**Kick-off memo: five-axis collaborative robot arm**

Small test labs and training workshops want a table-mounted arm that carries a camera, a probe or a light gripper round a fixture while people stand beside it. We will later sell other lengths, so as much as possible must carry over.

**What it must do**
- Carry 3 kg at the tool face on five powered axes.
- Reach at least 450 mm from the shoulder's tilting axis to the tool face. The bare arm must stay under a hood 1.2 m above the table.
- Point the tool sideways, out of the upright plane through the arm's foot, to enter openings beside it.
- Turn every joint at 100°/s or more. The arm turns at least 300° on its foot, and the tool 600°, both in all.
- Survive a 250 N push on the tool face from any side.
- Hold its load when power fails. A trapped person must be freed without mains.
- Weigh 20 kg at most, on a foot within 200 mm diameter.

**What it must fit**
- Table: four M6 threads on a 150 mm circle, and two opposite 6 mm dowels on a 140 mm circle, 22.5° from a screw.
- Tools: ISO 9409-1-50-4-M6.
- Our control cabinet, through one 16-pin M23 plug: 48 V fused at 15 A (720 W), a 24 V brake line that a battery can also feed, encoder backup, CAN and two stop channels.

**Surroundings and service**
- Indoors, 5 to 40 °C, with dust and damp wiping. No cable may show outside.
- A technician must be able to replace any joint's drive with hand tools.

**Business**
- 300 arms a year, as a middle-priced product.
- We are a turning and milling shop with bench assembly. Tooling money is short: we will not pay for left- and right-hand tools for the same job.

---

## What 3 kg and a push do to each joint

I number the axes J1 to J5 from the table. J2 to J4 is 318 mm and J4 to the tool face 236 mm, so the reach from J2 is 554 mm.

- **J2, arm level:** payload 3 × 9.81 × 0.554 = 16 N m. The arm beyond J2 is about 8.5 kg, centred near 0.29 m, which adds 24 N m. Total: 40 N m.
- **J3, forearm swung out level:** the tool face is √(126² + 236²) = 268 mm from the axis. With the arm's own weight I estimate 14 N m.
- **J4:** payload 6.9 N m, about 11 N m in all.
- **250 N push:** 250 × 0.236 = 59 N m on J4, 250 × 0.268 = 67 N m on J3. With J3 turned a quarter, the tool face is √(554² + 126²) = 568 mm from J2's axis: 142 N m on top of its 40. With both sideways offsets added up it is √(554² + 266²) = 615 mm from J1's axis: 154 N m.

## Five axes that can point sideways

| Question | Chosen | Alternative | Why it loses |
|---|---|---|---|
| Order of axes | roll, pitch, roll, pitch, roll | roll, three pitches, roll | The forearm never leaves the upright plane, and a third elbow pair is needed |
| Pitch joint | two equal elbows side by side | fork and tongue | Two different castings and a second bearing for each joint |
| Drive | hollow 100:1 strain wave gear on a frameless motor | direct drive | 60 N m is 43 times what the 1.4 N m motor gives |
| Drive sizes | two | the small one throughout | Its gear is rated at 24 N m; J2 needs 40 |
| Wires | twist in J1 to J4, slip ring in J5 | slip rings throughout | The first would carry 13 conductors and the current of four drives |

The axis order has a price. A tool held plumb can move only on an arc of 318 mm radius as J2 and J4 turn, so the arm cannot lift straight up with a plumb tool. The brief asks for sideways access, but also for a gripper, so this stays open: the buyer must say whether any job needs that lift, which takes a sixth axis.

An elbow pair sets the links 140 mm apart at J2 and 126 mm at J4. The forearm therefore folds past the upper arm with 126 − 54 − 51 = 21 mm between the tubes, and 18 mm beside the elbows. That is a pinch place for the risk assessment. So each drive is to compare its motor's current with what load and motion call for, and the arm is to stop within the force limits of ISO/TS 15066 when a hand is caught: 140 N for a clamped hand. That this works through the gears' friction is to be proved by measuring on a built arm, and the design can't be released before; it may cost speed near the fold.

## One cartridge in two sizes

Motor, brake, gear, bearing, encoders and drive board form one coaxial unit, run on the bench before it goes into its shell. A warm joint passes about 0.67 of the motor's torque.

| | J1, J2 | J3, J4, J5 |
|---|---|---|
| Largest standing load | about 40 N m | about 14 N m |
| Joint rating, rated / peak | 60 / 140 N m | 20 / 50 N m |
| Gear, rated / peak | 67 / 157 N m | 24 / 54 N m |
| Motor at rated: torque ÷ (100 × 0.67) | 0.90 of 1.4 N m | 0.30 of 0.5 N m |
| Motor at peak | 2.1 of 3.9 N m | 0.75 of 1.4 N m |
| Brake × 100 | 120 N m | 40 N m |
| Output bearing, static tilt | 465 N m | 160 N m |
| Joint / motor speed | 120°/s / 2,000 rpm | 180°/s / 3,000 rpm |

The gear's rigid ring is fixed and its cup drives a crossed roller bearing. A cable tube clamps the cup, shields the wires from the motor shaft and carries the output's angle to the rear. Both encoders are then read from one board. Two lip seals keep the gear's grease out of the motor and the dry brake.

On J1 to J4 an output bell reaches back over the gear to the joint plane. Both sides of a joint then offer the same face, and one elbow casting serves both halves of a pair.

## Faces that repeat

Above the column's foot, every large joint has a 112 mm spigot and eight M4 screws on a 101 mm circle; small ones have 96 and 85 mm. At 4 kN a screw and a friction of 0.15, the large face holds 8 × 4,000 × 0.15 × 0.0505 = 242 N m, against the joint's 140. The spigot centres and a dowel clocks. Spigots bear on their ends, under the screws, and the outer rims stand 0.2 mm apart. Another arm length needs only another tube and longer leads.

The tubes are as wide as the cartridges demand, so stress is low. At the upper arm's 108/102 mm section, 182 N m ÷ 25,300 mm³ = 7 MPa.

## Reaching the screws inside an elbow

The outside of each bend is open under a snap-on cap. The edge is a deep arc, so a straight driver reaches both bolt circles. Four hooks hold the cap; a notch outside each tongue takes a screwdriver. The opening leaves little more than half the round section at mid-bend, so the elbow's stiffness in twist needs testing. Its strength isn't shown either: a push at J2 twists it with 182 × 0.71 = 129 N m, and a plain half ring would see 3 × 129,000 ÷ (182 × 4²) = 133 MPa of shear, where A356-T6 yields near 95. The closed ends relieve it; how far must be calculated before release, and the wall thickened if need be.

## Wires through turning joints

Thirteen fine-stranded conductors run from board to board through bores of 17 and 12 mm, lined at the mouth by acetal bushes. They are clipped on both sides of J1 to J4 and twist between the clips. Long posts in J1 and J3 lengthen that stretch. J5 turns 720°, so a four-way slip ring takes over there.

There are no hard stops. Software limits protect the wires, and a battery-backed turn counter in each joint tells +180° from −180°. But a joint pushed round by hand with its brake open heeds no software: J1 to J4 still need stops.

## What each family is made of

| Pieces | Material | Process | What it asks of the shape |
|---|---|---|---|
| Base | A356 | sand cast, turned, milled, painted | open underside; screw pockets milled |
| Elbows | A356 | sand cast on a core, milled, polished | 4 mm walls, 1.5 mm stock on ledges |
| Column, tubes, bands, tool end | 6061-T6 | turned, drilled, anodised; column and tool end also milled | round sections |
| Motor and gear housings, brake plates, encoder hubs, board carriers | 6061-T6 | turned, drilled or milled | related seats open the same way |
| Motor shafts, cable tubes, bells, seal holders | 7075-T6 | turned, drilled, milled | thin walls under screws |
| Seal tracks | 100Cr6 | turned, hardened, ground | plain rings |
| Brake hubs | stainless 303 | turned, milled | hexagon for the disc |
| Cable bushes | acetal | turned | rounded mouth |
| Caps | PC-ABS | injection moulded | 2.5 mm wall, drafted hooks |
| Joint and tool rings | NBR | moulded | one lip, stretched over a spigot |
| Cap gaskets, tool seal, heat pads | EPDM foam, NBR, silicone | cut from sheet | constant thickness |
| Boards | FR4 | placed and reflowed | one round outline |

At 600 of each cap a year the moulds weigh on the price, but the hooks and double curve need them. Gears, motors, brakes, bearings, seals, encoder parts, slip ring and connectors are bought.

## Building and opening it

Build and run each cartridge. Screw the column to the base, then work upward: cartridge, ring, bell, bands, elbow, next cartridge. Plug in and clip each harness as its cartridge goes in, with the joint at mid-travel. Then close the tool end and snap on the caps.

For service, J1 and J3 come out of their tubes with their bells on; wide holes in the bell's brim let a key through. Two screws of the shoulder elbow lie under J2's cartridge, and two of J3's elbow under J4's; these cartridges must come out first.

## The brief, line by line

| Target | Verdict |
|---|---|
| 3 kg, five axes | Met: 40 of 60 N m at J2, 14 of 20 at J3 |
| Reach 450 mm | Met: 554 mm |
| Under 1.2 m | Met: 425 + √(554² + 158²) = 1,001 mm |
| Tool points sideways | Met: J3 turns ±180° |
| 100°/s | 120 and 180°/s planned; to be tested at 48 V |
| 300° and 600° | Met: 360° and 720° |
| 250 N push | Open until the elbows are calculated; the joints survive on paper, as a rare shock only. Bearings hold: the push tilts J1's with 250 × 0.675 = 169 of 465 N m and J3's with 250 × 0.321 = 80 of 160, and the weight adds far less. J2 sees 142 + 40 = 182 N m, J1 154, J3 67 + 14 = 81 and J4 59 + 11 = 70. That is over the small gear's repeated peak of 54 and, at J2, over the large one's 157, but under the 284 and 110 N m that catalogues allow gears of these sizes for a moment; the supplier must confirm both for the large-bore sets. At 4 kN the screws between bell and bearing would hold only 173 and 72 N m, so they are set to 6 kN, with 4.2 N m on the key at a thread friction of 0.12: they then hold 12 × 6,000 × 0.15 × 0.024 = 259 N m and 8 × 6,000 × 0.15 × 0.015 = 108 N m. Pushed past its own peak of 140 or 50 N m, a joint may give way |
| Holds without power | Met: brakes hold 120 and 40 N m against 40 and 14 |
| Freeing a person | Met: the battery-fed brake line opens a chosen brake. J2 and J4 also have hand levers, but under their caps. Once its brake is open, any joint but J1 can sink under its load, so the manual must have the arm held up first |
| 20 kg | Estimated at 15 kg; link by link I get 17. To be weighed |
| Foot 200 mm | Met: 177 mm |
| Table, tool and cabinet plug | Met for screws, pins and plug, and for tools that centre in the 31.5 mm recess or on the 63 mm outer rim. The tool flange is 100 mm wide, too wide for tools that centre outside, so the rim stands 7 mm high on it, turned from the same thicker blank; the levers above include it |
| 720 W | To be tested: all axes at rated load and speed take 440 ÷ 0.67 = 656 W before copper losses. J1 and J2 at peak and full speed would draw 2 × 10 = 20 A, so the controller must cap the sum below the 15 A fuse |
| Dust, wiping, 5 to 40 °C | Turning joints and caps have rubber or foam seals; the 0.2 mm gaps between fixed rims rely on the clamped spigots behind them. To be tested. Stiff grease at 5 °C and the heat in closed shells at 40 °C must be worked out against the motors' margin |
| No cable outside | Met for the arm's own wires; the leads to cabinet and tool plug in outside and show. I have to ask the buyer whether they may; if not, the sockets must move into base and flange |
| Drives replaced with hand tools | Met, in the order above; to draw the wires through a joint, their contacts must first come out of the plug |
| Other lengths | Met: a new tube and longer leads, while J2 stays within 60 N m and J3 within 20, and the 250 N push is worked out anew for the longer lever |
| No handed tools | Met: one elbow pattern and one cap mould a size fit both sides |
| Wire life in twist | J3 twists its wires 180° over 238 mm between the clips, about 760° per metre, and more where they run straight; to be tested |
| Middle price | Not costed; needs quotes for the bought units, two cap moulds, three ring moulds and three casting patterns |

design.py (build123d, millimetres) builds the pieces and their assembly, and ends with product, the parts list, where each made piece names the folder of its shop programs. Its other words: bodies: what moves as one, the first standing still; joins: how the copies of a body hold; joints: a tree, each at 0 in the pose drawn; holds_by: the pair that keeps a setting, or hand, or load; flexible: thin and springy; stops: copies that meet at the end of a range; couples: gears, screws, belts and cables; order: each copy with the way it comes from, and how far; show: about six seconds of the product at work; stands: false if it is held, hung or bolted down; mounted: what a wall, door or bench holds; hosted: borne by the machine named in part_of; yearly: how many are made in a year; spec: the ratings, loads, sizes and flows of such a product; drives: what moves each axis; tools: tool points with their payload; unit: two parts of one bought reducer or screw; harnesses: wires and cables with their ends, holds and runs, cut to length; tolerances: datums, sizes and fits that matter, by piece. Part 1 of 3:

FILE: design.py
"""Modular collaborative arm: roll, pitch, roll, pitch, roll. Each axis is a cartridge of one of two sizes."""

import math
from collections import namedtuple
from types import SimpleNamespace

from build123d import *


Ring = namedtuple("Ring", "circle count start")  # a bolt circle: diameter, holes, angle of the first

# ---------------------------------------------------------------- links
SHOULDER_HEIGHT = 425  # table to J2
UPPER_ARM = 318  # J2 to J4
FOREARM = 185  # J4 to the middle of the tool ring
TOOL_D = 102  # short tube and tool end
RING_W = 4  # joint rings
BAND_H = 16.5  # two bands follow each roll joint
BASE_TURN = -111.5  # way that the zero notch faces
J1, J2, J3, J4, J5 = -34, 54.5, 18, 134.5, 0

# ---------------------------------------------------------------- fits and holes
FIT, SPIGOT_FIT = 0.04, 0.08  # come off a pilot, and off a module's spigot
CLOSE_FIT = 0.01  # H6/g5: the pilots that centre the gear and the motor shaft, and bearing rings that slide
BOND = 0.05  # glue gap, on the diameter
TIGHT = 0.01  # of each bearing, only the ring that spins is pressed: k6 or M6
LEAD = 0.5  # lead-in chamfer
BREAK = 0.3  # broken edge
CLEAR = {2.5: 2.9, 3: 3.4, 4: 4.5, 5: 5.5, 6: 6.6}
HEAD_BORE = {2.5: 5.5, 3: 6, 4: 7.5, 5: 10}
PITCH = {2.5: 0.45, 3: 0.5, 4: 0.7, 5: 0.8, 6: 1, 10: 0.75, 20: 1.5}
RUN_OUT = 2  # a blind hole is drilled so much deeper than it is tapped
DOWEL_D, DOWEL_L, DOWEL_DEPTH = 3, 8, 6  # ISO 2338
DOWEL_TRAP = 4.5  # blind holes keep the dowels out of a joint's gap
DOWEL_SLOT_L, DOWEL_SLOT_W = 3.6, DOWEL_D + FIT  # radial slot for a dowel's free end

# ---------------------------------------------------------------- the face that all modules share
RECESS = 6  # depth of a spigot's seat
RIM_GAP = 0.2  # a spigot bears on its end, under the screws; its shoulder stands so far off the rim
LEDGE = 5  # an elbow's bolt ledge
WASHER_D, WASHER_T = 8, 0.8  # captive on the screws that bear on it
FLANGE_T, BRIM_T = 8, 7  # cartridge flange, and brim of the output bell
FACE_M, FACE_TAP = 4, 8  # its screws, and the depth of their blind threads
HEAD_SINK, SPOT_FACE = 4.2, 1.5
JOINT_Z = RECESS + RING_W / 2  # from the cartridge's seat to the middle of the ring
TUBE_LEDGE = 13  # thick end of a tube
LEDGE_CORNER = 2  # where it meets the wall

# ---------------------------------------------------------------- base and column
BASE_D, BASE_H, BASE_RIM, BASE_NECK, BASE_FLARE = 177, 46, 9, 121, 44
POCKET_W, POCKET_FLOOR = 14, 8
BASE_BOLTS, BASE_BOLT_M = Ring(150, 8, 0), 6
TABLE_SCREW_L = 16
BASE_BORE, BASE_HOLLOW, BASE_SHELF = 72, 88, 8
BASE_PINS, BASE_PIN_D, BASE_PIN_DEPTH = Ring(140, 2, 22.5), 6, 8  # for the table's dowels
COLUMN_BOLTS, COLUMN_M, COLUMN_GRIP, COLUMN_TAP = Ring(102, 8, 22.5), 5, 20, 12
EARTH, EARTH_M = Ring(80, 1, 90), 4
COLUMN_WALL, TUBE_WALL, COLUMN_FOOT = 3, 3, 42
NOTCH_H, NOTCH_DEPTH = 10, 1.5  # zero mark
INLET_Z, INLET_M, INLET_L, INLET_FACE, INLET_SINK, INLET_ANGLE = 68, 20, 12, 27, 1.8, 202.5  # seat of the M23 socket, between two table screws
INLET_PINS = (Ring(13, 11, 0), Ring(6, 5, 0))

# ---------------------------------------------------------------- elbows and caps
ELBOW_WALL, CAST_STOCK, CAST_FILLET = 4, 1.5, 2.5
HEAD_ROOM, HEAD_ROOM_H = 8.6, 4  # the ledge is faced so much wider than its bolt circle, and so high
CAP_WALL = 2.5
SEAM_W, SEAM_DEPTH = 1, 0.4  # a rounded triangle on each flank of a cap
SEAM_CORNERS = ((0, 13.5, 100), (34, 16.5, 6), (0, 50, 16), (-34, 16.5, 6))  # along the cap, above the lowest point of its edge, radius
GASKET_T, GASKET_GAP, GASKET_INSET, GASKET_W = 1.5, 1.1, 0.3, 2  # closed-cell EPDM of 15 to 35 kPa, squeezed by a quarter
HOOK_AT, HOOK_W, HOOK_T, HOOK_INSET = 17, 10, 1.8, 3.5  # four snap hooks
HOOK_CATCH, HOOK_L, BARB, HOOK_PLAY, HOOK_DRAFT = 9, 12.5, 1.1, 0.1, 0.7
BARB_RAMP = 75  # degrees from the pull: the cap goes on with 55 N and holds 130 N at least
TONGUE_W, TONGUE_L, TONGUE_SLOT = 12, 6, 2.5  # between each pair of hooks: it keeps the cap's rim from giving way inward
HOOK_PAD, TONGUE_PAD = 5.5, 8  # the elbow's wall is cast so thick there
PRY_W, PRY_H, PRY_DEPTH = 6, 1, 1.2  # notch for a screwdriver outside each tongue
NOTCH_CUTTER, CATCH_CUTTER, CATCH_W = 8, 16, 4
RING_SEAT, RING_STRETCH = FLANGE_T - RECESS, 1.2  # a joint ring grips its spigot so high, and is moulded so much smaller
LIP_T, LIP_REACH, LIP_PRESS = 1, 1.8, 0.4  # its lip, and how far the other side bends it back

# ---------------------------------------------------------------- tool end
TOOL_BAND, TOOL_SPIGOT = 17, 3
TOOL_SEAL_T, TOOL_SEAL_GAP = 2, 1.7
TOOL_FLANGE_D, TOOL_FLANGE_T, TOOL_EDGE = 100, 8, 2.5
TOOL_PLUG = 5  # the flange's pilot
PLUG_RING, PLUG_CORD, GROOVE_D, GROOVE_W, GROOVE_AT = 74, 1.5, 74.6, 2, 0.8  # its O-ring seals inside the screw holes
ISO_BOLTS, ISO_M, ISO_TAP = Ring(50, 4, 45), 6, 8  # ISO 9409-1-50-4-M6
ISO_PIN, ISO_PIN_D, ISO_RECESS, ISO_DEPTH = Ring(50, 1, 0), 6, 31.5, 6  # ISO 9409-1-50-4-M6
ISO_RIM_D, ISO_RIM_H = 63, 7  # the outer rim, for tools that centre outside; it stands on the flange
TOOL_FACE = TOOL_FLANGE_T + ISO_RIM_H  # from the flange's seat
OUTLET_M, OUTLET_L, OUTLET_FACE, OUTLET_SINK, OUTLET_ANGLE = 10, 10, 14, 0.7, 45  # seat of the M8 socket
OUTLET_PINS = (Ring(3.6, 7, 0), Ring(0, 1, 0))

# ---------------------------------------------------------------- inside both cartridges
RATIO = 100
EFFICIENCY = 0.67  # of a warm joint under load: the gear passes 0.7, and the two lip seals take the rest
PILOT_H, PILOT_SEAT = 1.5, 2
GEAR_PILOT, COLLAR_WALL = 4, 1.5  # length of the collar and the two spigots that centre the gear; wall of the collar
LIP_PLAY = 0.2  # round the spline's short lip, which only backs an O-ring
CORD, CORD_W, CORD_DEPTH = 1, 1.5, 0.8  # O-rings, and the rebates against whose outer wall they lie
BOSS_SEAT, CUP_TAP, OUTPUT_TAP = 2, 7, 7.5
CROWN_T, BELL_WALL, BELL_GAP, BELL_EDGE = 4.5, 2.5, 1, 3
CABLE_EDGE = 2.5  # radius where the wires leave the bore
BUSH_L, BUSH_WALL, BUSH_RIM, BUSH_EDGE = 5, 1, 2.5, 2  # lines the mouth of the cable tube
BUSH_SEAT, BUSH_PRESS = 0.3, 0.09  # the mouth is reamed so much wider than the bore; interference of the acetal
SEAL_W, SEAL_WEB, SLEEVE_L, BEARING_W, TUBE_BEARING_W = 4, 1, 6.5, 7, 4
SPRING_H, SPRING_PRESS, SPRING_WAVES, SPRING_LIP = 1.5, 0.3, 4, 1
WAVE_M, WAVE_SEAT, WAVE_WEB, WAVE_TAP = 2.5, 2.5, 3, 5.5
HOLDER_FLOOR, HOLDER_WALL = 3, 1.5  # holder of the seal between motor shaft and cable tube
TUBE_STEP, SLEEVE_LEAD = 0.2, 1.5  # the seat of that seal's sleeve is so much wider than the tube; length of the sleeve's lead-in for the lip
ROTOR_OVER, SHOULDER_W, AIR_GAP, SLOTS, POLES = 2, 1, 0.6, 18, 20
PLATE_T, PLATE_BOSS, PLATE_SKIRT = 6, 2.5, 1.5
PLATE_ANGLES, PLATE_M, PLATE_TAP, PLATE_HEAD, PLATE_SINK = (30, 150, 270), 3, 6.5, 6.72, 0.2
BRAKE_M, BRAKE_GRIP, BRAKE_SLEEVE, BRAKE_FLANGE, BRAKE_DISC, BRAKE_ARMATURE, BRAKE_GAP, BRAKE_PLAY = 2.5, 10.5, 4, 1.5, 2.5, 2, 0.15, 0.1
LEVER_AT, LEVER_W, LEVER_T, LEVER_RING, LEVER_H = 180, 4, 1.8, 1.6, 10  # hand release; it points at the cap
DOG_L, HEXAGON_L, TAIL_L = 2.5, 4.5, 9  # the brake hub: its dogs on the shaft's flats, then its hexagon; and its seat
DOG_PLAY = 0.2  # across the flats: the pressed seat alone centres the hub
SET_M, SET_L = 2.5, 3  # set screws
MOTOR_LEADS, BRAKE_LEADS, LEAD_SLOT = 85, -70, 9  # angles at which the leads leave; width of their slot
TRACK_OD, TRACK_ID, TRACK_T, OUTPUT_TRACK, TRACK_HUB = 44, 36, 1.5, 34, 3  # encoder rings
HUB_GAP, HUB_T, HUB_LIP, HUB_SCREWS = 0.5, 4.5, 1, (0, 90)
READ_HEAD, READ_GAP = (4, 9, 3), 0.5  # size, air gap
MOTOR_HEAD, OUTPUT_HEAD = (20, 0), (15.5, -60)  # radius and angle
TURNS_HEAD = (OUTPUT_HEAD[0], OUTPUT_HEAD[1] + 180)  # the mean of two opposite heads is free of the output ring's run-out; this one also counts the joint's turns
READ_HEADS = (("Encoder read head", MOTOR_HEAD), ("Encoder read head", OUTPUT_HEAD), ("Multi-turn read head", TURNS_HEAD))
PILLARS, PILLAR_M, PILLAR_H, PILLAR_STUD, PILLAR_TAP, PILLAR_FLATS = Ring(53, 3, 0), 3, 8, 5, 6, 5.5
CARRIER_T, CARRIER_M, LAND_OD, LAND_ID, WINDOW_W = 2.5, 2.5, 59, 47, 12
LAND_HALF, LAND_MARGIN = 7, 1  # the board bears only on a land at each screw, so many degrees to each side; its copper keeps so far off them
LANDS = [(k * 360 / PILLARS.count - LAND_HALF, k * 360 / PILLARS.count + LAND_HALF) for k in range(PILLARS.count)]
RELIEFS = [(last, first + 360 / PILLARS.count) for first, last in LANDS]
PAD_T, PAD_GAP = 1, 0.8  # between the lands the carrier is cut back so far; the heat pad lies there under the bridge
PAD_ENDS = (RELIEFS[1][0] + 1, RELIEFS[1][1] - 1)
PIN_ROOM, PIN_SECTORS = 3, ((LAND_HALF, 102), (-102, -LAND_HALF))  # and further under the sockets' pins
BOARD_PINS, BOARD_PIN_D, BOARD_PIN_L, BOARD_PIN_DEPTH = (108, -108), 2, 6, 4.5
BOARD_D, BOARD_HOLE, BOARD_T, BOARD_SCREW_HOLE = 68, 22, 1.6, 3.2
BUS_IN, BUS_OUT, MOTOR_PLUG, BRAKE_PLUG, SPUR_PLUG = (26, -33), (26, 33), (23, MOTOR_LEADS), (29, BRAKE_LEADS), (15, 0)  # radius and angle of the drive board's sockets
TOOL_BUS, TOOL_LINES = (28, 180), (22, OUTLET_ANGLE)  # and of the tool board's
CLIP_D, CLIP_W, CLIP_T, CLIP_REACH, CLIP_END, CLIP_M = 4, 10, 1.2, 10, 15, 3
POST_H, LONG_POST_H, POST_TAP = 25, 60, 8  # carries the clip on a joint's fixed side; in a tube it is long, and so is the stretch that twists
SLIP_D, SLIP_L, SLIP_SPIGOT, SLIP_ARM_W, SLIP_ARM_T = 16, 20, 8, 8, 0.8  # slip ring of J5
SLIP_PLAY, SLIP_CORD_BORE, SLIP_CORD_AT = 0.2, 8, 4.5  # its spigot floats in the cable bush, on an O-ring so far from the capsule
TIE_AT, TIE_SPAN, TIE_HOLE = -14, 6, 2.8  # cable tie on the tool board


def cartridge_sizes(**given):
    """Adds the heights of a cartridge to its sizes: z = 0 is the seat of its flange, and the output looks up."""
    s = SimpleNamespace(**given)
    s.face_bolts, s.tube_bolts, s.face_pin = Ring(s.circle, 8, 22.5), Ring(s.circle, 8, 10), Ring(s.circle, 1, 0)
    s.output_pin = Ring(s.output_bolts.circle, 1, 90)
    s.leg = s.bend - RING_W / 2
    s.spline_top = s.deck + s.spline_w
    s.cup_top = s.deck + s.cup_l
    s.race_z = s.cup_top - BOSS_SEAT
    s.race_top = s.race_z + s.race_w
    s.output = s.race_top + s.rise
    s.crown = s.output + CROWN_T
    s.collar, s.collar_top, s.rebate = s.spline_d + 2 * COLLAR_WALL, s.deck + GEAR_PILOT, s.pilot + 2 * CORD_W
    s.holder_z = s.deck + WAVE_SEAT + WAVE_WEB
    s.tube_seal_z = s.holder_z + HOLDER_FLOOR + WAVE_M + LEAD
    s.tube_sleeve_z = s.tube_seal_z + LEAD
    s.seal_top = s.deck - PILOT_SEAT
    s.front_top = s.seal_top - SEAL_W - SEAL_WEB
    s.wall_z = s.front_top - BEARING_W + 1
    s.stack_top = s.wall_z - 1 - s.winding
    s.stack_z = s.stack_top - s.stack
    s.rear_top = s.stack_z - ROTOR_OVER - SHOULDER_W
    s.plate_z = s.rear_top - BEARING_W - SPRING_H - SPRING_LIP
    s.plate_top = s.plate_z + PLATE_T
    s.neck_end = s.rear_top - BEARING_W - LEAD - DOG_L
    s.tail_end = s.neck_end - TAIL_L
    s.tube_bearing_z = s.tail_end - LEAD - TUBE_BEARING_W
    s.brake_z = s.plate_z - s.brake_l
    s.track_top = s.brake_z - HUB_GAP - HUB_T
    s.track_z = s.track_top - TRACK_T
    s.board_z = s.track_z - READ_GAP - READ_HEAD[2]
    s.tube_end = s.board_z - 2 * BOARD_T
    s.plate_d = s.brake_d + 16
    s.barrel, s.jacket = s.plate_d + 2 * TUBE_WALL, s.stator + 7
    s.brake_bolts, s.carrier_bolts = Ring(s.brake_d - 5, 3, 0), Ring(s.plate_d - 5.5, 3, 0)
    s.neck, s.flats, s.tail = s.shaft - 1, s.shaft - 4, s.shaft - 5
    s.hub, s.hub_seat, s.hexagon, s.corners = s.tube_bearing + 4, s.tube_bearing + 3, s.tube_bearing + 4.5, s.brake_bore - 1
    s.lever_swing = round(math.degrees(math.asin(WINDOW_W / s.plate_d) - math.asin(LEVER_W / s.plate_d)), 2)
    s.lead_r = (s.stator / 2 - s.stator_rim + s.stator_bore / 2 + 1.3) / 2
    s.clip_holes = [(way * s.clip_r, way * CLIP_REACH) for way in (1, -1)]
    return s


LARGE = cartridge_sizes(
    name="Large", d=120, bend=70, scoop=114, waist=72,  # tube, bend radius; the cap's edge: its radius, and its lowest point from the bend's centre
    spigot=112, circle=101, throat=93, deck=8,
    gear=25, teeth_d=63.5, spline_d=85, spline_w=10, pilot=66, cup_l=32, boss=40, boss_t=5,
    gear_bolts=Ring(75, 12, 0), gear_m=4, gear_sink=5, cup_bolts=Ring(31, 8, 0), cup_m=5, cup_pins=Ring(31, 4, 22.5), cup_pin=(4, 10), wave_bolts=Ring(25.5, 4, 45),
    race_d=85, race_inner=62, race_w=13, rise=2, output_bolts=Ring(48, 12, 15), bell=87, clip_r=35,
    stator=85, stator_bore=63, stator_rim=2.2, stack=13, winding=5.5, rotor_bore=51, torque=1.4, amps=9.2, peak_torque=3.9, lead_awg=16,
    shaft=30, bearing=42, sleeve=35, seal=42, spring_bore=35, spring_t=0.5, tube=20, bore=17, tube_bearing=27,
    dish=35, tube_sleeve=22, tube_seal=32,
    brake_d=70, brake_l=14, brake_bore=35)
SMALL = cartridge_sizes(
    name="Small", d=108, bend=63, scoop=103, waist=68,
    spigot=96, circle=85, throat=77, deck=14,
    gear=17, teeth_d=43.2, spline_d=60, spline_w=6.5, pilot=46, cup_l=27, boss=28, boss_t=3.5,
    gear_bolts=Ring(54, 8, 0), gear_m=3, gear_sink=3.2, cup_bolts=Ring(23, 8, 0), cup_m=3, cup_pins=Ring(21.5, 4, 22.5), cup_pin=(3, 8), wave_bolts=Ring(20.5, 4, 45),
    race_d=62, race_inner=42.5, race_w=11, rise=3.5, output_bolts=Ring(30, 8, 22.5), bell=65, clip_r=26,
    stator=60, stator_bore=43, stator_rim=1.8, stack=10, winding=4.5, rotor_bore=33, torque=0.5, amps=5.5, peak_torque=1.4, lead_awg=20,
    shaft=25, bearing=37, sleeve=28, seal=35, spring_bore=31, spring_t=0.4, tube=15, bore=12, tube_bearing=21,
    dish=28, tube_sleeve=17, tube_seal=28,
    brake_d=54, brake_l=13, brake_bore=29)

J1_SEAT = SHOULDER_HEIGHT - LARGE.leg - 2 * BAND_H - RING_W - RECESS  # above the table
J3_SEAT = UPPER_ARM - SMALL.leg - 2 * BAND_H - RING_W - RECESS  # from J2
HUB_SPIGOT = RING_W - LEAD  # the tool ring sits on it
J5_SEAT = FOREARM + RING_W / 2 - HUB_SPIGOT + PILOT_H - SMALL.output  # from J4
HUB_TOP = FOREARM + RING_W / 2 + TOOL_BAND - J5_SEAT  # from the seat of J5

UP = (Align.CENTER, Align.CENTER, Align.MIN)


# ================================================================ features that many pieces share
def half_section(*corners):
    """The sketch of a turned piece: corners as (diameter, z) or (diameter, z, chamfer); a negative chamfer is a radius."""
    with BuildSketch(Plane.XZ, mode=Mode.PRIVATE) as section:
        with BuildLine():
            Polyline(*[(c[0] / 2, c[1]) for c in corners], close=True)
        make_face()
        for d, z, size in (c for c in corners if len(c) == 3):
            corner = section.vertices().sort_by_distance((d / 2, z, 0))[0]
            chamfer(corner, size) if size > 0 else fillet(corner, -size)
    return section.sketch


def annulus(outer, inner, z0, z1, edge=None):
    """The half section of a plain ring."""
    return half_section(*[(d, z, edge) if edge else (d, z) for d, z in ((inner, z0), (outer, z0), (outer, z1), (inner, z1))])


def polar(radius, angle):
    return radius * math.cos(math.radians(angle)), radius * math.sin(math.radians(angle))


def spots(ring):
    return [polar(ring.circle / 2, ring.start + k * 360 / ring.count) for k in range(ring.count)]


def holes(ring, d, z0, z1):
    """Holes on a bolt circle, or at given places, between two heights."""
    with Locations(*[(x, y, min(z0, z1)) for x, y in (spots(ring) if isinstance(ring, Ring) else ring)]):
        Cylinder(d / 2, abs(z1 - z0), align=UP, mode=Mode.SUBTRACT)


def blind_threads(ring, m, face, depth):
    """Tapped holes from a face; a negative depth goes down."""
    holes(ring, m, face, face + depth)
    holes(ring, m - PITCH[m], face, face + depth + math.copysign(RUN_OUT, depth))


def radial(radius, angle, z):
    """A place on a barrel, with its z pointing outward."""
    return Rot(0, 0, angle) * Pos(radius, 0, z) * Rot(0, 90, 0)


def sector(outer, inner, z0, z1, angles, mode=Mode.ADD):
    """A part of a ring, between two angles."""
    revolve(Rot(0, 0, angles[0]) * annulus(outer, inner, z0, z1), Axis.Z, angles[1] - angles[0], mode=mode)


def board_pins():
    return [polar(PILLARS.circle / 2, angle) for angle in BOARD_PINS]


def lead_slot(radius, z):
    """The sketch of the slot through which the motor leads pass."""
    with BuildSketch(Plane.XY.offset(z), mode=Mode.PRIVATE) as slot:
        with PolarLocations(radius + LEAD_SLOT, 1, MOTOR_LEADS):
            SlotCenterToCenter(2 * LEAD_SLOT, LEAD_SLOT)
    return slot.sketch


def dowel_slot(ring, z):
    """The sketch of a radial slot: the pilot centres the piece, and the dowel only clocks it."""
    with BuildSketch(Plane.XY.offset(z), mode=Mode.PRIVATE) as slot:
        with PolarLocations(ring.circle / 2, ring.count, ring.start):
            SlotOverall(DOWEL_SLOT_L, DOWEL_SLOT_W)
    return slot.sketch


# ================================================================ base and tubes
def make_base():
    seat = BASE_H - RECESS
    with BuildPart() as base:
        with BuildSketch(Plane.XZ) as section:
            with BuildLine():
                Polyline((BASE_NECK / 2, BASE_H), (LARGE.spigot / 2, BASE_H), (LARGE.spigot / 2, seat), (BASE_BORE / 2, seat), (BASE_BORE / 2, seat - BASE_SHELF),
                         (BASE_HOLLOW / 2, seat - BASE_SHELF), (BASE_HOLLOW / 2, 0), (BASE_D / 2, 0), (BASE_D / 2, BASE_RIM))
                RadiusArc((BASE_D / 2, BASE_RIM), (BASE_NECK / 2, BASE_H), BASE_FLARE)
            make_face()
            chamfer([v for v in section.vertices() if v.Y < LEAD or v.X < BASE_BORE / 2 + LEAD or (v.Y > seat and v.X < LARGE.d / 2)], LEAD)
            chamfer(section.edges().filter_by(GeomType.CIRCLE).vertices(), BREAK)
        revolve(axis=Axis.Z)
        with BuildSketch(Plane.XY.offset(POCKET_FLOOR)):
            with PolarLocations(BASE_BOLTS.circle / 2 + POCKET_W, BASE_BOLTS.count):
                SlotCenterToCenter(2 * POCKET_W, POCKET_W)
        extrude(amount=BASE_H, mode=Mode.SUBTRACT)
        chamfer(base.edges(Select.NEW), BREAK)
        holes(BASE_BOLTS, CLEAR[BASE_BOLT_M], 0, POCKET_FLOOR)
        holes(BASE_PINS, BASE_PIN_D, 0, BASE_PIN_DEPTH)
        holes(COLUMN_BOLTS, CLEAR[COLUMN_M], 0, seat)
        holes(COLUMN_BOLTS, HEAD_BORE[COLUMN_M], 0, seat - COLUMN_GRIP)
        holes(LARGE.face_pin, DOWEL_D, seat, seat - DOWEL_DEPTH)
        holes(EARTH, EARTH_M, seat, seat - BASE_SHELF)
    return base.part


def tube_head(outer, wall, seat, top):
    """Corners of a tube's upper end, from the outside over the cartridge's seat down to the wall."""
    s, bore = LARGE if outer == LARGE.d else SMALL, outer - 2 * wall
    return [(outer, top, BREAK), (s.spigot, top, LEAD), (s.spigot, seat), (s.throat, seat, LEAD), (s.throat, seat - TUBE_LEDGE), (bore, seat - TUBE_LEDGE, LEDGE_CORNER)]


def tube_foot(s, outer):
    """Corners of a tube's lower end, from the wall over the spigot to the collar that meets the elbow."""
    end, bore, collar = s.leg - RECESS, outer - 2 * TUBE_WALL, s.d - 2
    return [(bore, end + TUBE_LEDGE, LEDGE_CORNER), (s.throat, end + TUBE_LEDGE), (s.throat, end, LEAD), (s.spigot - SPIGOT_FIT, end, LEAD),
            (s.spigot - SPIGOT_FIT, s.leg + RIM_GAP), (collar, s.leg + RIM_GAP), (collar, s.leg + 1), (outer, s.leg + 3)]


def make_column():
    end, bore, r = BASE_H - RECESS, LARGE.d - 2 * COLUMN_WALL, LARGE.d / 2
    with BuildPart() as column:
        revolve(half_section((bore, end + COLUMN_FOOT, LEDGE_CORNER), (LARGE.throat, end + COLUMN_FOOT), (LARGE.throat, end, LEAD), (LARGE.spigot - SPIGOT_FIT, end, LEAD),
                             (LARGE.spigot - SPIGOT_FIT, BASE_H + RIM_GAP), (LARGE.d, BASE_H + RIM_GAP, BREAK), *tube_head(LARGE.d, COLUMN_WALL, J1_SEAT, J1_SEAT + RECESS)), Axis.Z)
        blind_threads(COLUMN_BOLTS, COLUMN_M, end, COLUMN_TAP)
        blind_threads(LARGE.tube_bolts, FACE_M, J1_SEAT, -FACE_TAP)
        holes(LARGE.face_pin, DOWEL_D, end, end + DOWEL_DEPTH)
        holes(LARGE.face_pin, DOWEL_D, J1_SEAT, J1_SEAT - DOWEL_DEPTH)
        with Locations(radial(r - INLET_SINK, INLET_ANGLE, INLET_Z)):
            Cylinder(INLET_FACE / 2, 2 * INLET_SINK, align=UP, mode=Mode.SUBTRACT)
            Hole(INLET_M / 2, r / 2)
        with BuildSketch(Plane.XY.offset(BASE_H)):  # zero notch
            with Locations((r + NOTCH_DEPTH, 0)):
                RegularPolygon(2 * NOTCH_DEPTH, 4)
        with BuildSketch(Plane.XY.offset(BASE_H + NOTCH_H + 1)):
            with Locations((r + NOTCH_DEPTH * (2 + 1 / NOTCH_H), 0)):
                RegularPolygon(2 * NOTCH_DEPTH, 4)
        loft(ruled=True, mode=Mode.SUBTRACT)
    return column.part


def arm_tube(foot, outer, seat, top):
    """A tube between an elbow and a small cartridge; z = 0 is the elbow's pitch axis."""
    end = foot.leg - RECESS
    with BuildPart() as tube:
        revolve(half_section(*tube_foot(foot, outer), *tube_head(outer, TUBE_WALL, seat, top)), Axis.Z)
        blind_threads(foot.face_bolts, FACE_M, end, FACE_TAP)
        blind_threads(SMALL.tube_bolts, FACE_M, seat, -FACE_TAP)
        holes(foot.face_pin, DOWEL_D, end, end + DOWEL_DEPTH)
        holes(SMALL.face_pin, DOWEL_D, seat, seat - DOWEL_DEPTH)
    return tube.part


def make_upper_arm_tube():
    return arm_tube(LARGE, SMALL.d, J3_SEAT, J3_SEAT + RECESS)


def make_forearm_tube():
    return arm_tube(SMALL, TOOL_D, J5_SEAT, FOREARM - RING_W / 2)


def band(s):
    """A ring that carries a roll joint's output past the gear; z = 0 is its lower rim."""
    with BuildPart() as ring:
        revolve(half_section((s.throat, RECESS, LEAD), (s.spigot, RECESS), (s.spigot, 0, LEAD), (s.d, 0, BREAK), (s.d, BAND_H - RIM_GAP, BREAK),
                             (s.spigot - SPIGOT_FIT, BAND_H - RIM_GAP), (s.spigot - SPIGOT_FIT, BAND_H + RECESS, LEAD), (s.throat, BAND_H + RECESS, LEAD)), Axis.Z)
        holes(s.face_bolts, CLEAR[FACE_M], RECESS, BAND_H + RECESS)
        holes(s.face_pin, DOWEL_D, RECESS, BAND_H + RECESS)
    return ring.part


def joint_ring(outer, spigot):
    """The seal of a joint: stretched over a spigot at z = 0, with a greased lip that runs on the face across the gap."""
    bore, knee, tip, top = spigot - RING_STRETCH, RING_W - 2 * LIP_PRESS, outer - 2 * LIP_REACH, RING_W + LIP_PRESS
    with BuildPart() as ring:
        revolve(half_section((bore, 0), (outer, 0), (outer, knee, -LEAD), (tip, top), (tip, top - LIP_T), (outer - 2 * LIP_T, knee - LIP_PRESS, -BREAK), (outer - 2 * LIP_T, RING_SEAT, -BREAK),
                             (bore, RING_SEAT)), Axis.Z)
    return ring.part


def make_tool_ring():
    return joint_ring(TOOL_D, SMALL.spigot)


# ================================================================ elbows and caps
def cap_place(s):
    """Where the cap lies on an elbow: its origin at the centre of the bend, its z through the crown."""
    return Pos(s.bend, 0, -s.bend) * Rot(0, -45, 0)


def elbow_faces(s):
    """The elbow's two faces, with z pointing into it and x toward the inside of the bend."""
    return Pos(0, 0, -s.leg), Location(Plane((s.leg, 0, 0), x_dir=(0, 0, -1), z_dir=(-1, 0, 0)))


def bend(s, radius):
    """The round bend of an elbow, in the cap's coordinates."""
    with BuildPart(mode=Mode.PRIVATE) as torus:
        with BuildSketch(Plane.YZ.rotated((0, -45, 0))):
            with Locations(Location((0, s.bend), -90)):
                Circle(radius)
        revolve(axis=Axis.Y, revolution_arc=90)
    return torus.part


def scoop(s, more=0):
    """The cylinder on which cap and elbow part, in the cap's coordinates."""
    with BuildPart(mode=Mode.PRIVATE) as drum:
        with BuildSketch(Plane.XZ):
            with Locations(Location((0, s.waist + s.scoop), 90)):
                Circle(s.scoop + more)
        extrude(amount=s.d, both=True)
    return drum.part


def hook_pads(s):
    """The wall is thicker where the cap's hooks and tongues enter it; in the cap's coordinates."""
    r, hooks, tongue = s.d / 2, HOOK_AT + HOOK_W / 2, TONGUE_W / 2
    half = [(hooks + 6, r), (hooks + 2, r - HOOK_PAD), (tongue + 2, r - HOOK_PAD), (tongue, r - TONGUE_PAD)]
    with BuildPart(mode=Mode.PRIVATE) as pads:
        with BuildSketch(Plane.XY.offset(s.waist - HOOK_CATCH - 1)):
            Polygon(*[(-x, y) for x, y in half], *reversed(half), align=None)
        extrude(amount=2 * HOOK_L)
        mirror(about=Plane.XZ)
    return pads.part


def elbow_room(s, wall=ELBOW_WALL):
    """The cast hollow between the two bolt ledges."""
    inside, pads = cap_place(s) * bend(s, s.d / 2 - wall), cap_place(s) * hook_pads(s)
    with BuildPart(mode=Mode.PRIVATE) as room:
        add(inside)
        for face in elbow_faces(s):
            split(bisect_by=Plane(face).offset(RECESS + LEDGE + CAST_STOCK))
        fillet(room.faces().filter_by(GeomType.PLANE).edges(), CAST_FILLET)
        add(pads, mode=Mode.SUBTRACT)
    return room.part


def elbow_casting(s):
    """The elbow before its seats are cut; the origin is where its two axes meet, and the legs point to -z and +x."""
    place = cap_place(s)
    skin, room, opening = place * bend(s, s.d / 2), elbow_room(s), place * scoop(s, GASKET_GAP)
    with BuildPart(mode=Mode.PRIVATE) as casting:
        add(skin)
        for face in elbow_faces(s):
            split(bisect_by=Plane(face))
        add(room, mode=Mode.SUBTRACT)
        add(opening, mode=Mode.SUBTRACT)
        with Locations(*elbow_faces(s)):
            Hole(s.throat / 2, RECESS + LEDGE + CAST_STOCK)
    return casting.part


def elbow(s):
    casting, rim, hook_face = elbow_casting(s), Plane(cap_place(s)).offset(s.waist), s.d / 2 - HOOK_INSET
    with BuildPart() as housing:
        add(casting)
        for face in elbow_faces(s):
            seats = half_section((0, 0), (s.spigot + 2 * LEAD, 0), (s.spigot, LEAD), (s.spigot, RECESS), (s.throat, RECESS), (s.throat, RECESS + LEDGE),
                                 (s.circle + HEAD_ROOM, RECESS + LEDGE), (s.circle + HEAD_ROOM, RECESS + LEDGE + HEAD_ROOM_H), (0, RECESS + LEDGE + HEAD_ROOM_H))
            revolve(face * seats, Axis.Z.located(face), mode=Mode.SUBTRACT)
            with Locations(face):
                holes(s.face_bolts, CLEAR[FACE_M], RECESS, RECESS + LEDGE)
            extrude(face * dowel_slot(s.face_pin, RECESS), LEDGE, mode=Mode.SUBTRACT)
        for cutter, reach, height in ((NOTCH_CUTTER, hook_face + HOOK_PLAY, 2 * HOOK_L), (CATCH_CUTTER, hook_face + BARB + HOOK_PLAY, CATCH_W)):  # way and catch of the hooks
            with BuildSketch(rim.offset(-HOOK_CATCH - CATCH_W)):
                with GridLocations(2 * HOOK_AT, 2 * reach - cutter, 2, 2):
                    SlotCenterToCenter(HOOK_W, cutter)
            extrude(amount=height, mode=Mode.SUBTRACT)
        for length, cutter, wall, depth in ((2 * HOOK_AT, TONGUE_SLOT, hook_face - HOOK_T - HOOK_PLAY, TONGUE_L + LEAD), (PRY_W, NOTCH_CUTTER, s.d / 2 - PRY_DEPTH, GASKET_GAP + PRY_H)):
            with BuildSketch(rim.offset(-depth)):  # slots of the tongues, and pry notches
                with GridLocations(0, 2 * wall + cutter, 1, 2):
                    SlotCenterToCenter(length, cutter)
            extrude(amount=HOOK_L, mode=Mode.SUBTRACT)
    return housing.part


def cap_hooks(s):
    """On each flank two snap hooks and the tongue between them, on a rail that roots them in the cap's wall."""
    face, lean = s.d / 2 - HOOK_INSET, math.tan(math.radians(HOOK_DRAFT))
    tip, catch, end, root = s.waist - HOOK_L, s.waist - HOOK_CATCH, s.waist - TONGUE_L, s.waist + 3 * HOOK_L
    back = lambda z: face - HOOK_T - lean * (z - s.waist)
    ramp = lambda out: catch - (out - HOOK_PLAY) / math.tan(math.radians(BARB_RAMP))
    blade = lambda width, low, draft=lean: [(way * (width / 2 + draft * (z - s.waist)), z) for way, z in ((-1, low), (1, low), (1, root), (-1, root))]
    drum, wall = scoop(s), bend(s, s.d / 2 - CAP_WALL / 2)
    with BuildPart(mode=Mode.PRIVATE) as tongue:
        with BuildSketch(Plane.YZ):
            Polygon((face - HOOK_T / 3, end), (face, end), (face, root), (back(root), root), (back(end + 2), end + 2), align=None)
        extrude(amount=TONGUE_W, both=True)
        with BuildSketch(Plane.XZ):
            Polygon(*blade(TONGUE_W, end), align=None)
        extrude(amount=s.d, both=True, mode=Mode.INTERSECT)
    with BuildPart(mode=Mode.PRIVATE) as rail:
        with BuildSketch(Plane.YZ):
            Polygon((back(catch), catch), (s.d / 2, catch), (s.d / 2, root), (back(root), root), align=None)
        extrude(amount=2 * HOOK_AT, both=True)
        add(drum, mode=Mode.INTERSECT)
    with BuildPart(mode=Mode.PRIVATE) as hooks:
        with BuildSketch(Plane.YZ):
            Polygon((back(tip), tip), (face - BREAK, tip), (face + BARB, ramp(BARB) - LEAD), (face + BARB, ramp(BARB)), (face, ramp(0)), (face, root), (back(root), root), align=None)
        extrude(amount=2 * HOOK_AT, both=True)
        with BuildSketch(Plane.XZ):
            Polygon(*blade(2 * HOOK_AT - HOOK_W, tip, -lean), align=None)
        extrude(amount=s.d, both=True, mode=Mode.SUBTRACT)
        add([rail.part, tongue.part])
        with BuildSketch(Plane.XZ):
            Polygon(*blade(2 * HOOK_AT + HOOK_W, tip), align=None)
        extrude(amount=s.d, both=True, mode=Mode.INTERSECT)
        add(wall, mode=Mode.INTERSECT)
        mirror(about=Plane.XZ)
    return hooks.part


def flank_panel(s, more=0):
    """The sketch of the rounded triangle on a cap's flank."""
    with BuildSketch(Plane.XZ, mode=Mode.PRIVATE) as panel:
        Polygon(*[(x, s.waist + z) for x, z, _ in SEAM_CORNERS], align=None)
        for x, z, radius in SEAM_CORNERS:
            fillet(panel.vertices().sort_by_distance((x, s.waist + z, 0))[0], radius)
        if more:
            offset(amount=more)
    return panel.sketch


def seam_funnel(s):
    """The outer wall of the seam on the +y flank. It opens outward, so that it leaves no feather edge and its slide draws."""
    r, low = s.d / 2, s.waist + SEAM_CORNERS[0][1] + 1
    sides = [[(x, math.sqrt(r**2 - (math.hypot(x, z) - s.bend) ** 2), z - low) for x, _, z in (edge @ (k / 4) for k in range(5))] for edge in flank_panel(s).edges()]
    with BuildPart(mode=Mode.PRIVATE) as funnel:
        for reach in (r / 4, s.d):
            with BuildSketch(Plane.XZ.offset(-reach)):
                with BuildLine():
                    for side in sides:
                        Spline([(x * reach / y, low + z * reach / y) for x, y, z in side])
                make_face()
        loft(ruled=True)
    return funnel.part


def cap_seam(s):
    funnel, panel, floor = seam_funnel(s), flank_panel(s, -SEAM_W), bend(s, s.d / 2 - SEAM_DEPTH)
    with BuildPart(mode=Mode.PRIVATE) as seam:
        add(funnel)
        add(floor, mode=Mode.SUBTRACT)
        extrude(panel, -2 * s.d, mode=Mode.SUBTRACT)
    return seam.part


def cap(s):
    skin, room, drum, hooks, seam = bend(s, s.d / 2), bend(s, s.d / 2 - CAP_WALL), scoop(s), cap_hooks(s), cap_seam(s)
    with BuildPart(mode=Mode.PRIVATE) as flank:
        add(skin)
        split(bisect_by=Plane.ZX)
        add(seam, mode=Mode.SUBTRACT)
    with BuildPart() as shell:
        add([flank.part, flank.part.transformed(rotate=(0, 0, 180))])
        add(room, mode=Mode.SUBTRACT)
        add(drum, mode=Mode.INTERSECT)
        add(hooks)
    return shell.part


def cap_gasket(s):
    outer = s.d / 2 - GASKET_INSET
    skin, room = bend(s, outer), bend(s, outer - GASKET_W)
    under, over = scoop(s, GASKET_GAP), scoop(s, GASKET_GAP - GASKET_T)
    with BuildPart() as gasket:
        add(skin)
        add(room, mode=Mode.SUBTRACT)
        add(under, mode=Mode.INTERSECT)
        add(over, mode=Mode.SUBTRACT)
    return gasket.part


# ================================================================ made pieces of a cartridge, in its coordinates
def motor_housing(s, waisted=True):
    """Its collar centres the circular spline by the ground outside."""
    end, coil_room, seat, web = s.plate_z - PLATE_SKIRT, s.stator - 2, s.bearing + CLOSE_FIT, s.bearing - 4
    step = [(s.barrel, s.plate_top + TUBE_WALL), (s.jacket, s.plate_top + TUBE_WALL)] if s.jacket < s.barrel and waisted else []
    collar = [(s.collar, FLANGE_T), (s.collar, s.collar_top, BREAK), (s.spline_d, s.collar_top, LEAD), (s.spline_d, s.deck)]
    with BuildPart() as housing:
        revolve(half_section((s.barrel, end, LEAD), *step, (s.jacket if step else s.barrel, 0), (s.spigot - SPIGOT_FIT, 0, LEAD), (s.spigot - SPIGOT_FIT, FLANGE_T, BREAK), *collar,
                             (s.rebate, s.deck), (s.rebate, s.deck - CORD_DEPTH), (s.pilot + LIP_PLAY, s.deck - CORD_DEPTH), (s.pilot + LIP_PLAY, s.seal_top),
                             (s.seal, s.seal_top, LEAD), (s.seal, s.seal_top - SEAL_W), (web, s.seal_top - SEAL_W), (web, s.front_top), (seat, s.front_top), (seat, s.wall_z, LEAD),
                             (coil_room, s.wall_z), (coil_room, s.stack_top), (s.stator + BOND, s.stack_top), (s.stator + BOND, s.plate_top), (s.plate_d, s.plate_top), (s.plate_d, end, LEAD)), Axis.Z)
        holes(s.face_bolts, FACE_M, 0, FLANGE_T)  # screwed from inside an elbow
        holes(s.tube_bolts, CLEAR[FACE_M], 0, FLANGE_T)  # or down into a tube
        holes(s.tube_bolts, HEAD_BORE[FACE_M], FLANGE_T - HEAD_SINK, FLANGE_T)
        holes(s.face_pin, DOWEL_D, 0, DOWEL_TRAP)
        holes(s.gear_bolts, s.gear_m, s.wall_z, s.deck)
        with Locations(*[radial(s.barrel / 2, angle, s.plate_z + PLATE_T / 2) for angle in PLATE_ANGLES]):
            CounterSinkHole(CLEAR[PLATE_M] / 2, PLATE_HEAD / 2 + PLATE_SINK, 2 * TUBE_WALL, 90)
    return housing.part


def gear_housing(s):
    """One bore, cut in one pass, takes the spigots of the circular spline and of the output bearing."""
    low, high = s.spline_top, s.race_z
    with BuildPart() as housing:
        revolve(half_section((s.race_d, low, BREAK), (s.race_d, high, BREAK), (s.rebate, high), (s.rebate, high - CORD_DEPTH), (s.pilot, high - CORD_DEPTH, BREAK),
                             (s.pilot, low + CORD_DEPTH, BREAK), (s.rebate, low + CORD_DEPTH), (s.rebate, low)), Axis.Z)
        holes(s.gear_bolts, CLEAR[s.gear_m], low, high)
    return housing.part


def motor_shaft(s):
    nose, journal, shoulder, stop, seat, tail = s.deck + WAVE_SEAT, s.shaft + TIGHT, s.shaft + 3, s.rotor_bore + 3, s.rotor_bore - BOND, s.tail + 2 * TIGHT
    front, rotor_top, rotor_z, rear, sleeve_top = s.front_top - BEARING_W, s.stack_top + ROTOR_OVER, s.stack_z - ROTOR_OVER, s.rear_top - BEARING_W, s.front_top + SLEEVE_L
    with BuildPart() as shaft:
        revolve(half_section((s.tube + 1, nose, BREAK), (s.shaft - CLOSE_FIT, nose, LEAD), (s.shaft - CLOSE_FIT, sleeve_top), (journal, sleeve_top - LEAD), (journal, front), (shoulder, front),
                             (shoulder, front - 1), (stop, front - 1), (stop, rotor_top), (seat, rotor_top), (seat, rotor_z, LEAD), (shoulder, rotor_z), (shoulder, s.rear_top), (journal, s.rear_top),
                             (journal, rear), (s.neck, rear - LEAD), (s.neck, s.neck_end, BREAK), (tail, s.neck_end), (tail, s.tail_end, LEAD), (s.tube + 1, s.tail_end, BREAK)), Axis.Z)
        blind_threads(s.wave_bolts, WAVE_M, nose, -WAVE_TAP)
        with Locations(*[(0, way * (s.flats + DOG_L) / 2, s.neck_end) for way in (1, -1)]):  # flats for the brake hub's dogs
            Box(s.neck, DOG_L, DOG_L, align=UP, mode=Mode.SUBTRACT)
    return shaft.part


def seal_sleeve(s, stock=0):
    """The track of the grease seal: hardened to 60 HRC, plunge ground, and pressed on the shaft against the front bearing."""
    return plain_ring(s.sleeve + 2 * stock, s.shaft - CLOSE_FIT - 2 * stock, SLEEVE_L, BREAK + stock)


def tube_sleeve(s, stock=0):
    """The track of the inner grease seal: hardened to 60 HRC, plunge ground, and pressed on the cable tube. The lip rides up its tapered end."""
    outer, bore = s.tube_sleeve + 2 * stock, s.tube + TUBE_STEP - 2 * stock
    with BuildPart() as sleeve:
        revolve(half_section((bore, 0), (outer - 2 * LEAD, 0), (outer, SLEEVE_LEAD), (outer, SLEEVE_L), (bore, SLEEVE_L, BREAK + stock)), Axis.Z)
    return sleeve.part


def seal_holder(s):
    """Clamps the wave generator under its screws, and carries the seal that shuts the gap between motor shaft and cable tube."""
    outer, pilot, heads = s.tube_seal + 2 * HOLDER_WALL, s.dish - FIT, s.wave_bolts.circle + HEAD_D[WAVE_M] + LEAD
    floor, top, rim = s.holder_z + HOLDER_FLOOR, s.tube_seal_z + SEAL_W + BREAK, s.spline_top + 1 + BREAK
    step = [(pilot, rim), (outer, rim, BREAK)] if outer > s.dish else []
    with BuildPart() as holder:
        revolve(half_section((s.tube + 1, s.holder_z), (pilot, s.holder_z, BREAK), *step, (outer if step else pilot, top, BREAK), (s.tube_seal, top, LEAD), (s.tube_seal, s.tube_seal_z),
                             (heads, s.tube_seal_z), (heads, floor), (s.tube + 1, floor)), Axis.Z)
        holes(s.wave_bolts, CLEAR[WAVE_M], s.holder_z, floor)
    return holder.part


def brake_hub(s, milled=True):
    """Pressed on the shaft; two dogs on its flats back the press fit up. The brake disc floats on its hexagon; its end carries the tube bearing and the encoder hub, true to its bore."""
    top, waist, seat, floor = s.neck_end + DOG_L - 0.2, s.neck_end - HEXAGON_L, s.hub_seat - FIT / 2, s.tube_bearing_z + TUBE_BEARING_W
    mouth = s.tail + 2 * LEAD  # leads the shaft in, and clears the fillet at its shoulder
    with BuildPart() as hub:
        revolve(half_section((mouth, top), (s.corners, top, BREAK), (s.corners, waist, LEAD), (s.hub, waist), (s.hub, s.track_top + HUB_T), (seat, s.track_top + HUB_T), (seat, s.track_top, BREAK),
                             (s.tube_bearing - TIGHT, s.track_top, BREAK), (s.tube_bearing - TIGHT, floor), (s.tail, floor), (s.tail, s.neck_end - LEAD), (mouth, s.neck_end)), Axis.Z)
        if milled:
            with BuildSketch(Plane.XY.offset(s.track_top)):
                RegularPolygon(s.hexagon / 2, 6, major_radius=False)
            extrude(amount=top - s.track_top, mode=Mode.INTERSECT)
            with Locations((0, 0, s.neck_end)):
                Box(s.brake_d, s.flats + DOG_PLAY, DOG_L, align=UP, mode=Mode.SUBTRACT)
    return hub.part


def cable_tube(s):
    """Guards the wires, takes the output's angle to the rear, clamps the cup, and keeps the cup's dowels in."""
    clamp, outer, seat, floor = s.cup_top - s.boss_t, s.tube - CLOSE_FIT, s.bore + BUSH_SEAT, s.tube_end + BUSH_L + 1
    journal, shoulder, stop = s.tube + TUBE_STEP + 2 * TIGHT, s.tube_sleeve - TUBE_STEP, s.tube_sleeve_z + SLEEVE_L
    with BuildPart() as tube:
        revolve(half_section((s.bore, floor), (seat, floor), (seat, s.tube_end, BREAK), (outer, s.tube_end, BREAK), (outer, s.tube_sleeve_z), (journal, s.tube_sleeve_z + LEAD),
                             (journal, stop), (shoulder, stop), (shoulder, clamp - s.cup_m), (s.boss + 2 * BREAK, clamp - s.cup_m, BREAK), (s.boss + 2 * BREAK, clamp, LEAD),
                             (s.tube - FIT, clamp), (s.tube - FIT, s.output - LEAD, BREAK), (s.bore, s.output - LEAD, -0.8)), Axis.Z)
        holes(s.cup_bolts, CLEAR[s.cup_m], clamp - s.cup_m, clamp)
    return tube.part


def cable_bush(s):
    """A smooth mouth for the wires, pressed into the cable tube's rear end at z = 0."""
    bore, shank = s.bore - 2 * BUSH_WALL, s.bore + BUSH_SEAT + BUSH_PRESS
    with BuildPart() as bush:
        revolve(half_section((bore, -BUSH_RIM, -BUSH_EDGE), (s.tube - 0.2, -BUSH_RIM), (s.tube - 0.2, 0), (shank, 0), (shank, BUSH_L, BREAK), (bore, BUSH_L, BREAK)), Axis.Z)
    return bush.part


def brake_plate(s):
    """Closes the motor. The rear bearing slides in it, on a wave spring."""
    boss, seat = s.plate_top + PLATE_BOSS, s.plate_z + SPRING_LIP
    with BuildPart() as plate:
        revolve(half_section((s.spring_bore, s.plate_z), (s.plate_d - CLOSE_FIT, s.plate_z, BREAK), (s.plate_d - CLOSE_FIT, s.plate_top, 0.2), (s.bearing + 5, s.plate_top), (s.bearing + 5, boss, BREAK),
                             (s.bearing + CLOSE_FIT, boss, LEAD), (s.bearing + CLOSE_FIT, seat), (s.spring_bore, seat)), Axis.Z)
        holes(s.brake_bolts, BRAKE_M, s.plate_z, s.plate_top)
        holes(s.carrier_bolts, CARRIER_M, s.plate_z, s.plate_top)
        extrude(lead_slot(s.lead_r + 2, s.plate_z), PLATE_T, mode=Mode.SUBTRACT)
        with Locations(*[radial(s.plate_d / 2, angle, s.plate_z + PLATE_T / 2) for angle in PLATE_ANGLES]):
            blind_threads([(0, 0)], PLATE_M, 0, -PLATE_TAP)
    return plate.part


def encoder_hub(s):
    """Carries the motor's encoder ring; two set screws hold it, so that the brake comes off."""
    top, rim = s.track_top + HUB_T, TRACK_OD + 2 * HUB_LIP
    with BuildPart() as hub:
        revolve(half_section((s.hub_seat, top, BREAK), (rim, top, BREAK), (rim, s.track_top - HUB_LIP), (TRACK_OD + BOND, s.track_top - HUB_LIP, BREAK), (TRACK_OD + BOND, s.track_top),
                             (s.hub_seat, s.track_top, BREAK)), Axis.Z)
        with Locations(*[radial(0, angle, top - HUB_T / 2) for angle in HUB_SCREWS]):
            holes([(0, 0)], SET_M, 0, rim)
    return hub.part


def board_carrier(s, milled=True):
    """Piloted in the motor housing, it spans the brake, holds the board and its read heads on the axis, and leads the bridge's heat away."""
    bore, wall, foot, lid = s.brake_d + 1.5, s.brake_d + 5, s.plate_z - CARRIER_T, s.brake_z - HUB_GAP
    step = [(wall, lid - CARRIER_T, LEAD), (LAND_OD, lid - CARRIER_T)] if wall > LAND_OD else []
    with BuildPart() as carrier:
        revolve(half_section((bore, s.plate_z, LEAD), (s.plate_d - FIT / 2, s.plate_z, BREAK), (s.plate_d - FIT / 2, foot, BREAK), (wall, foot), *step, (LAND_OD, s.board_z, BREAK),
                             (LAND_ID, s.board_z, BREAK), (LAND_ID, lid, LEAD), (bore, lid)), Axis.Z)
        if milled:
            with Locations((0, 0, lid)):  # windows for the leads and the hand release
                with Locations(*[Rot(0, 0, angle) for angle in (MOTOR_LEADS, BRAKE_LEADS, LEVER_AT)]):
                    Box(s.plate_d, WINDOW_W, s.plate_z - lid, align=(Align.MIN, Align.CENTER, Align.MIN), mode=Mode.SUBTRACT)
            for angles, depth in (*((angles, PAD_GAP) for angles in RELIEFS), *((angles, PIN_ROOM) for angles in PIN_SECTORS)):
                sector(LAND_OD + 1, LAND_ID - 1, s.board_z, s.board_z + depth, angles, Mode.SUBTRACT)
            holes(s.carrier_bolts, CLEAR[CARRIER_M], foot, s.plate_z)
            blind_threads(PILLARS, PILLAR_M, s.board_z, PILLAR_TAP)
            holes(board_pins(), BOARD_PIN_D, s.board_z, s.board_z + BOARD_PIN_DEPTH)
    return carrier.part


def make_heat_pad():
    """Soft ceramic-filled silicone, adhesive on one side, 3 W/m K: about 1 K/W from the bridge to the carrier."""
    with BuildPart() as pad:
        sector(LAND_OD, LAND_ID, 0, PAD_T, PAD_ENDS)
    return pad.part

def crown_corners(s):
    """Corners of the plate that is screwed to the output bearing, from the cable bore round to its underside."""
    return [(s.bore, s.crown, -CABLE_EDGE), (s.bore, s.output), (s.race_inner + FIT, s.output), (s.race_inner + FIT, s.output - PILOT_H, BREAK)]


def output_bell(s):
    """Every 45 degrees, the wide holes of its brim let a key through to the cartridge's screws: a roll joint comes out with its bell and harness on."""
    inner, mouth, brim = s.bell, s.collar + 2 * BELL_GAP, 2 * JOINT_Z
    relief = [(inner, s.collar_top + BELL_GAP), (mouth, s.collar_top + BELL_GAP, -BELL_GAP)] if mouth > inner else []  # round the motor housing's collar
    with BuildPart() as bell:
        revolve(half_section(*crown_corners(s), (inner, s.output - PILOT_H), *relief, (mouth, brim - BRIM_T, LEAD), (s.spigot - SPIGOT_FIT, brim - BRIM_T, BREAK), (s.spigot - SPIGOT_FIT, brim, LEAD),
                             (inner + 2 * BELL_WALL, brim), (inner + 2 * BELL_WALL, s.crown, BELL_EDGE)), Axis.Z)
        holes(s.face_bolts, FACE_M, brim - BRIM_T, brim)
        holes(s.tube_bolts, HEAD_BORE[FACE_M], brim - BRIM_T, brim)
        holes(s.face_pin, DOWEL_D, brim - DOWEL_TRAP, brim)
        holes(s.output_bolts, CLEAR[FACE_M], s.output, s.crown)
        extrude(dowel_slot(s.output_pin, s.output), CROWN_T, mode=Mode.SUBTRACT)
        holes(s.output_bolts, HEAD_BORE[FACE_M], s.crown - SPOT_FACE, s.crown)
        holes(s.clip_holes, CLIP_M, s.output - PILOT_H, s.crown)
    return bell.part


def round_board():
    with BuildPart() as board:
        Cylinder(BOARD_D / 2, BOARD_T, align=UP)
        Hole(BOARD_HOLE / 2)
        holes(PILLARS, BOARD_SCREW_HOLE, 0, BOARD_T)
    return board.part


def make_drive_board():
    blank = round_board()
    with BuildPart() as board:
        add(blank)
        holes(board_pins(), BOARD_PIN_D + BOND, 0, BOARD_T)
    return board.part


def make_tool_board():
    blank = round_board()
    with BuildPart() as board:
        add(blank)
        holes([(TIE_AT, TIE_SPAN / 2), (TIE_AT, -TIE_SPAN / 2)], TIE_HOLE, 0, BOARD_T)
    return board.part


# ================================================================ tool end
def make_tool_hub():
    """The output of J5, in that cartridge's coordinates."""
    s, low, seat = SMALL, SMALL.output - PILOT_H, HUB_TOP - TOOL_SPIGOT
    with BuildPart() as hub:
        revolve(half_section(*crown_corners(s), (s.spigot - SPIGOT_FIT, low, LEAD), (s.spigot - SPIGOT_FIT, low + HUB_SPIGOT), (TOOL_D, low + HUB_SPIGOT, BREAK), (TOOL_D, HUB_TOP, BREAK),
                             (s.spigot, HUB_TOP, LEAD), (s.spigot, seat), (s.throat, seat, LEAD), (s.throat, s.crown)), Axis.Z)
        blind_threads(s.face_bolts, FACE_M, seat, -FACE_TAP)
        holes(s.face_pin, DOWEL_D, seat - DOWEL_DEPTH, seat)
        holes(s.output_bolts, CLEAR[FACE_M], s.output, s.crown)
        holes(s.output_bolts, HEAD_BORE[FACE_M], s.crown - SPOT_FACE, s.crown)
        extrude(dowel_slot(s.output_pin, s.output), CROWN_T, mode=Mode.SUBTRACT)
        holes(PILLARS, PILLAR_M, low, s.crown)
    return hub.part


def make_tool_housing():
    s = SMALL
    with BuildPart() as housing:
        revolve(half_section((s.throat, -TOOL_SPIGOT, LEAD), (s.spigot - SPIGOT_FIT, -TOOL_SPIGOT, LEAD), (s.spigot - SPIGOT_FIT, RIM_GAP), (TOOL_D, RIM_GAP, BREAK),
                             (TOOL_D, TOOL_BAND, BREAK), (s.throat, TOOL_BAND, LEAD)), Axis.Z)
        holes(s.face_bolts, CLEAR[FACE_M], -TOOL_SPIGOT, TOOL_BAND)
        holes(s.face_pin, DOWEL_D, -TOOL_SPIGOT, TOOL_BAND)
        with Locations(radial(TOOL_D / 2 - OUTLET_SINK, OUTLET_ANGLE, TOOL_BAND / 2)):
            Cylinder(OUTLET_FACE / 2, 2 * OUTLET_SINK, align=UP, mode=Mode.SUBTRACT)
            Hole(OUTLET_M / 2, TOOL_D / 4)
    return housing.part


def make_tool_flange(grooved=True):
    s, shelf, face = SMALL, TOOL_FLANGE_T, TOOL_FACE
    with BuildPart() as flange:
        revolve(half_section((0, -TOOL_PLUG), (s.throat - FIT, -TOOL_PLUG, LEAD), (s.throat - FIT, 0), (s.spigot, 0, BREAK), (s.spigot, TOOL_SEAL_GAP), (TOOL_FLANGE_D, TOOL_SEAL_GAP, BREAK),
                             (TOOL_FLANGE_D, shelf, TOOL_EDGE), (ISO_RIM_D, shelf), (ISO_RIM_D, face, LEAD), (ISO_RECESS, face, LEAD), (ISO_RECESS, face - ISO_DEPTH), (0, face - ISO_DEPTH)), Axis.Z)
        if grooved:
            revolve(annulus(s.throat, GROOVE_D, -GROOVE_AT - GROOVE_W, -GROOVE_AT), Axis.Z, mode=Mode.SUBTRACT)
        blind_threads(ISO_BOLTS, ISO_M, face, -ISO_TAP)
        holes(ISO_PIN, ISO_PIN_D, face - ISO_TAP, face)
        holes(s.face_bolts, CLEAR[FACE_M], 0, shelf)
        holes(s.face_bolts, HEAD_BORE[FACE_M], shelf - HEAD_SINK, shelf)
        chamfer(flange.edges(Select.LAST).group_by(Axis.Z)[-1], BREAK)
        extrude(dowel_slot(s.face_pin, 0), DOWEL_TRAP, mode=Mode.SUBTRACT)
    return flange.part


def make_tool_seal():
    with BuildPart() as seal:
        Cylinder(TOOL_D / 2, TOOL_SEAL_T, align=UP)
        Hole(SMALL.spigot / 2)
    return seal.part


# ================================================================ bought units
def circular_spline(s):
    """The rigid ring of the strain wave gear; its 202 fine teeth are drawn smooth"""
    bore, w = s.teeth_d + 0.2, s.spline_w
    with BuildPart() as ring:
        revolve(half_section((bore, -PILOT_H), (s.pilot - CLOSE_FIT, -PILOT_H, BREAK), (s.pilot - CLOSE_FIT, 0), (s.spline_d - CLOSE_FIT, 0, LEAD), (s.spline_d - CLOSE_FIT, w, LEAD),
                             (s.pilot - CLOSE_FIT, w), (s.pilot - CLOSE_FIT, w + GEAR_PILOT, BREAK), (bore, w + GEAR_PILOT)), Axis.Z)
        holes(s.gear_bolts, CLEAR[s.gear_m], 0, w)
    return ring.part


def flexspline(s):
    """The thin cup. Four hardened dowels in its boss bear the gear's momentary torque by themselves. The 200 teeth at its mouth, z = 0, are drawn smooth"""
    teeth, outer, inner, bottom = s.teeth_d - 0.3, s.teeth_d - 1, s.teeth_d - 2.2, s.cup_l - BOSS_SEAT - 0.8
    with BuildPart() as cup:
        revolve(half_section((inner, 0), (teeth, 0), (teeth, s.spline_w), (outer, s.spline_w + 1), (outer, bottom, 2.2), (s.boss, bottom), (s.boss, s.cup_l, BREAK),
                             (s.tube, s.cup_l), (s.tube, s.cup_l - s.boss_t, BREAK), (s.boss, s.cup_l - s.boss_t), (s.boss + 2, bottom - 0.6), (inner, bottom - 0.6, 1.8)), Axis.Z)
        holes(s.cup_bolts, CLEAR[s.cup_m], s.cup_l - s.boss_t, s.cup_l)
        holes(s.cup_pins, s.cup_pin[0], s.cup_l - s.boss_t, s.cup_l)
    return cup.part
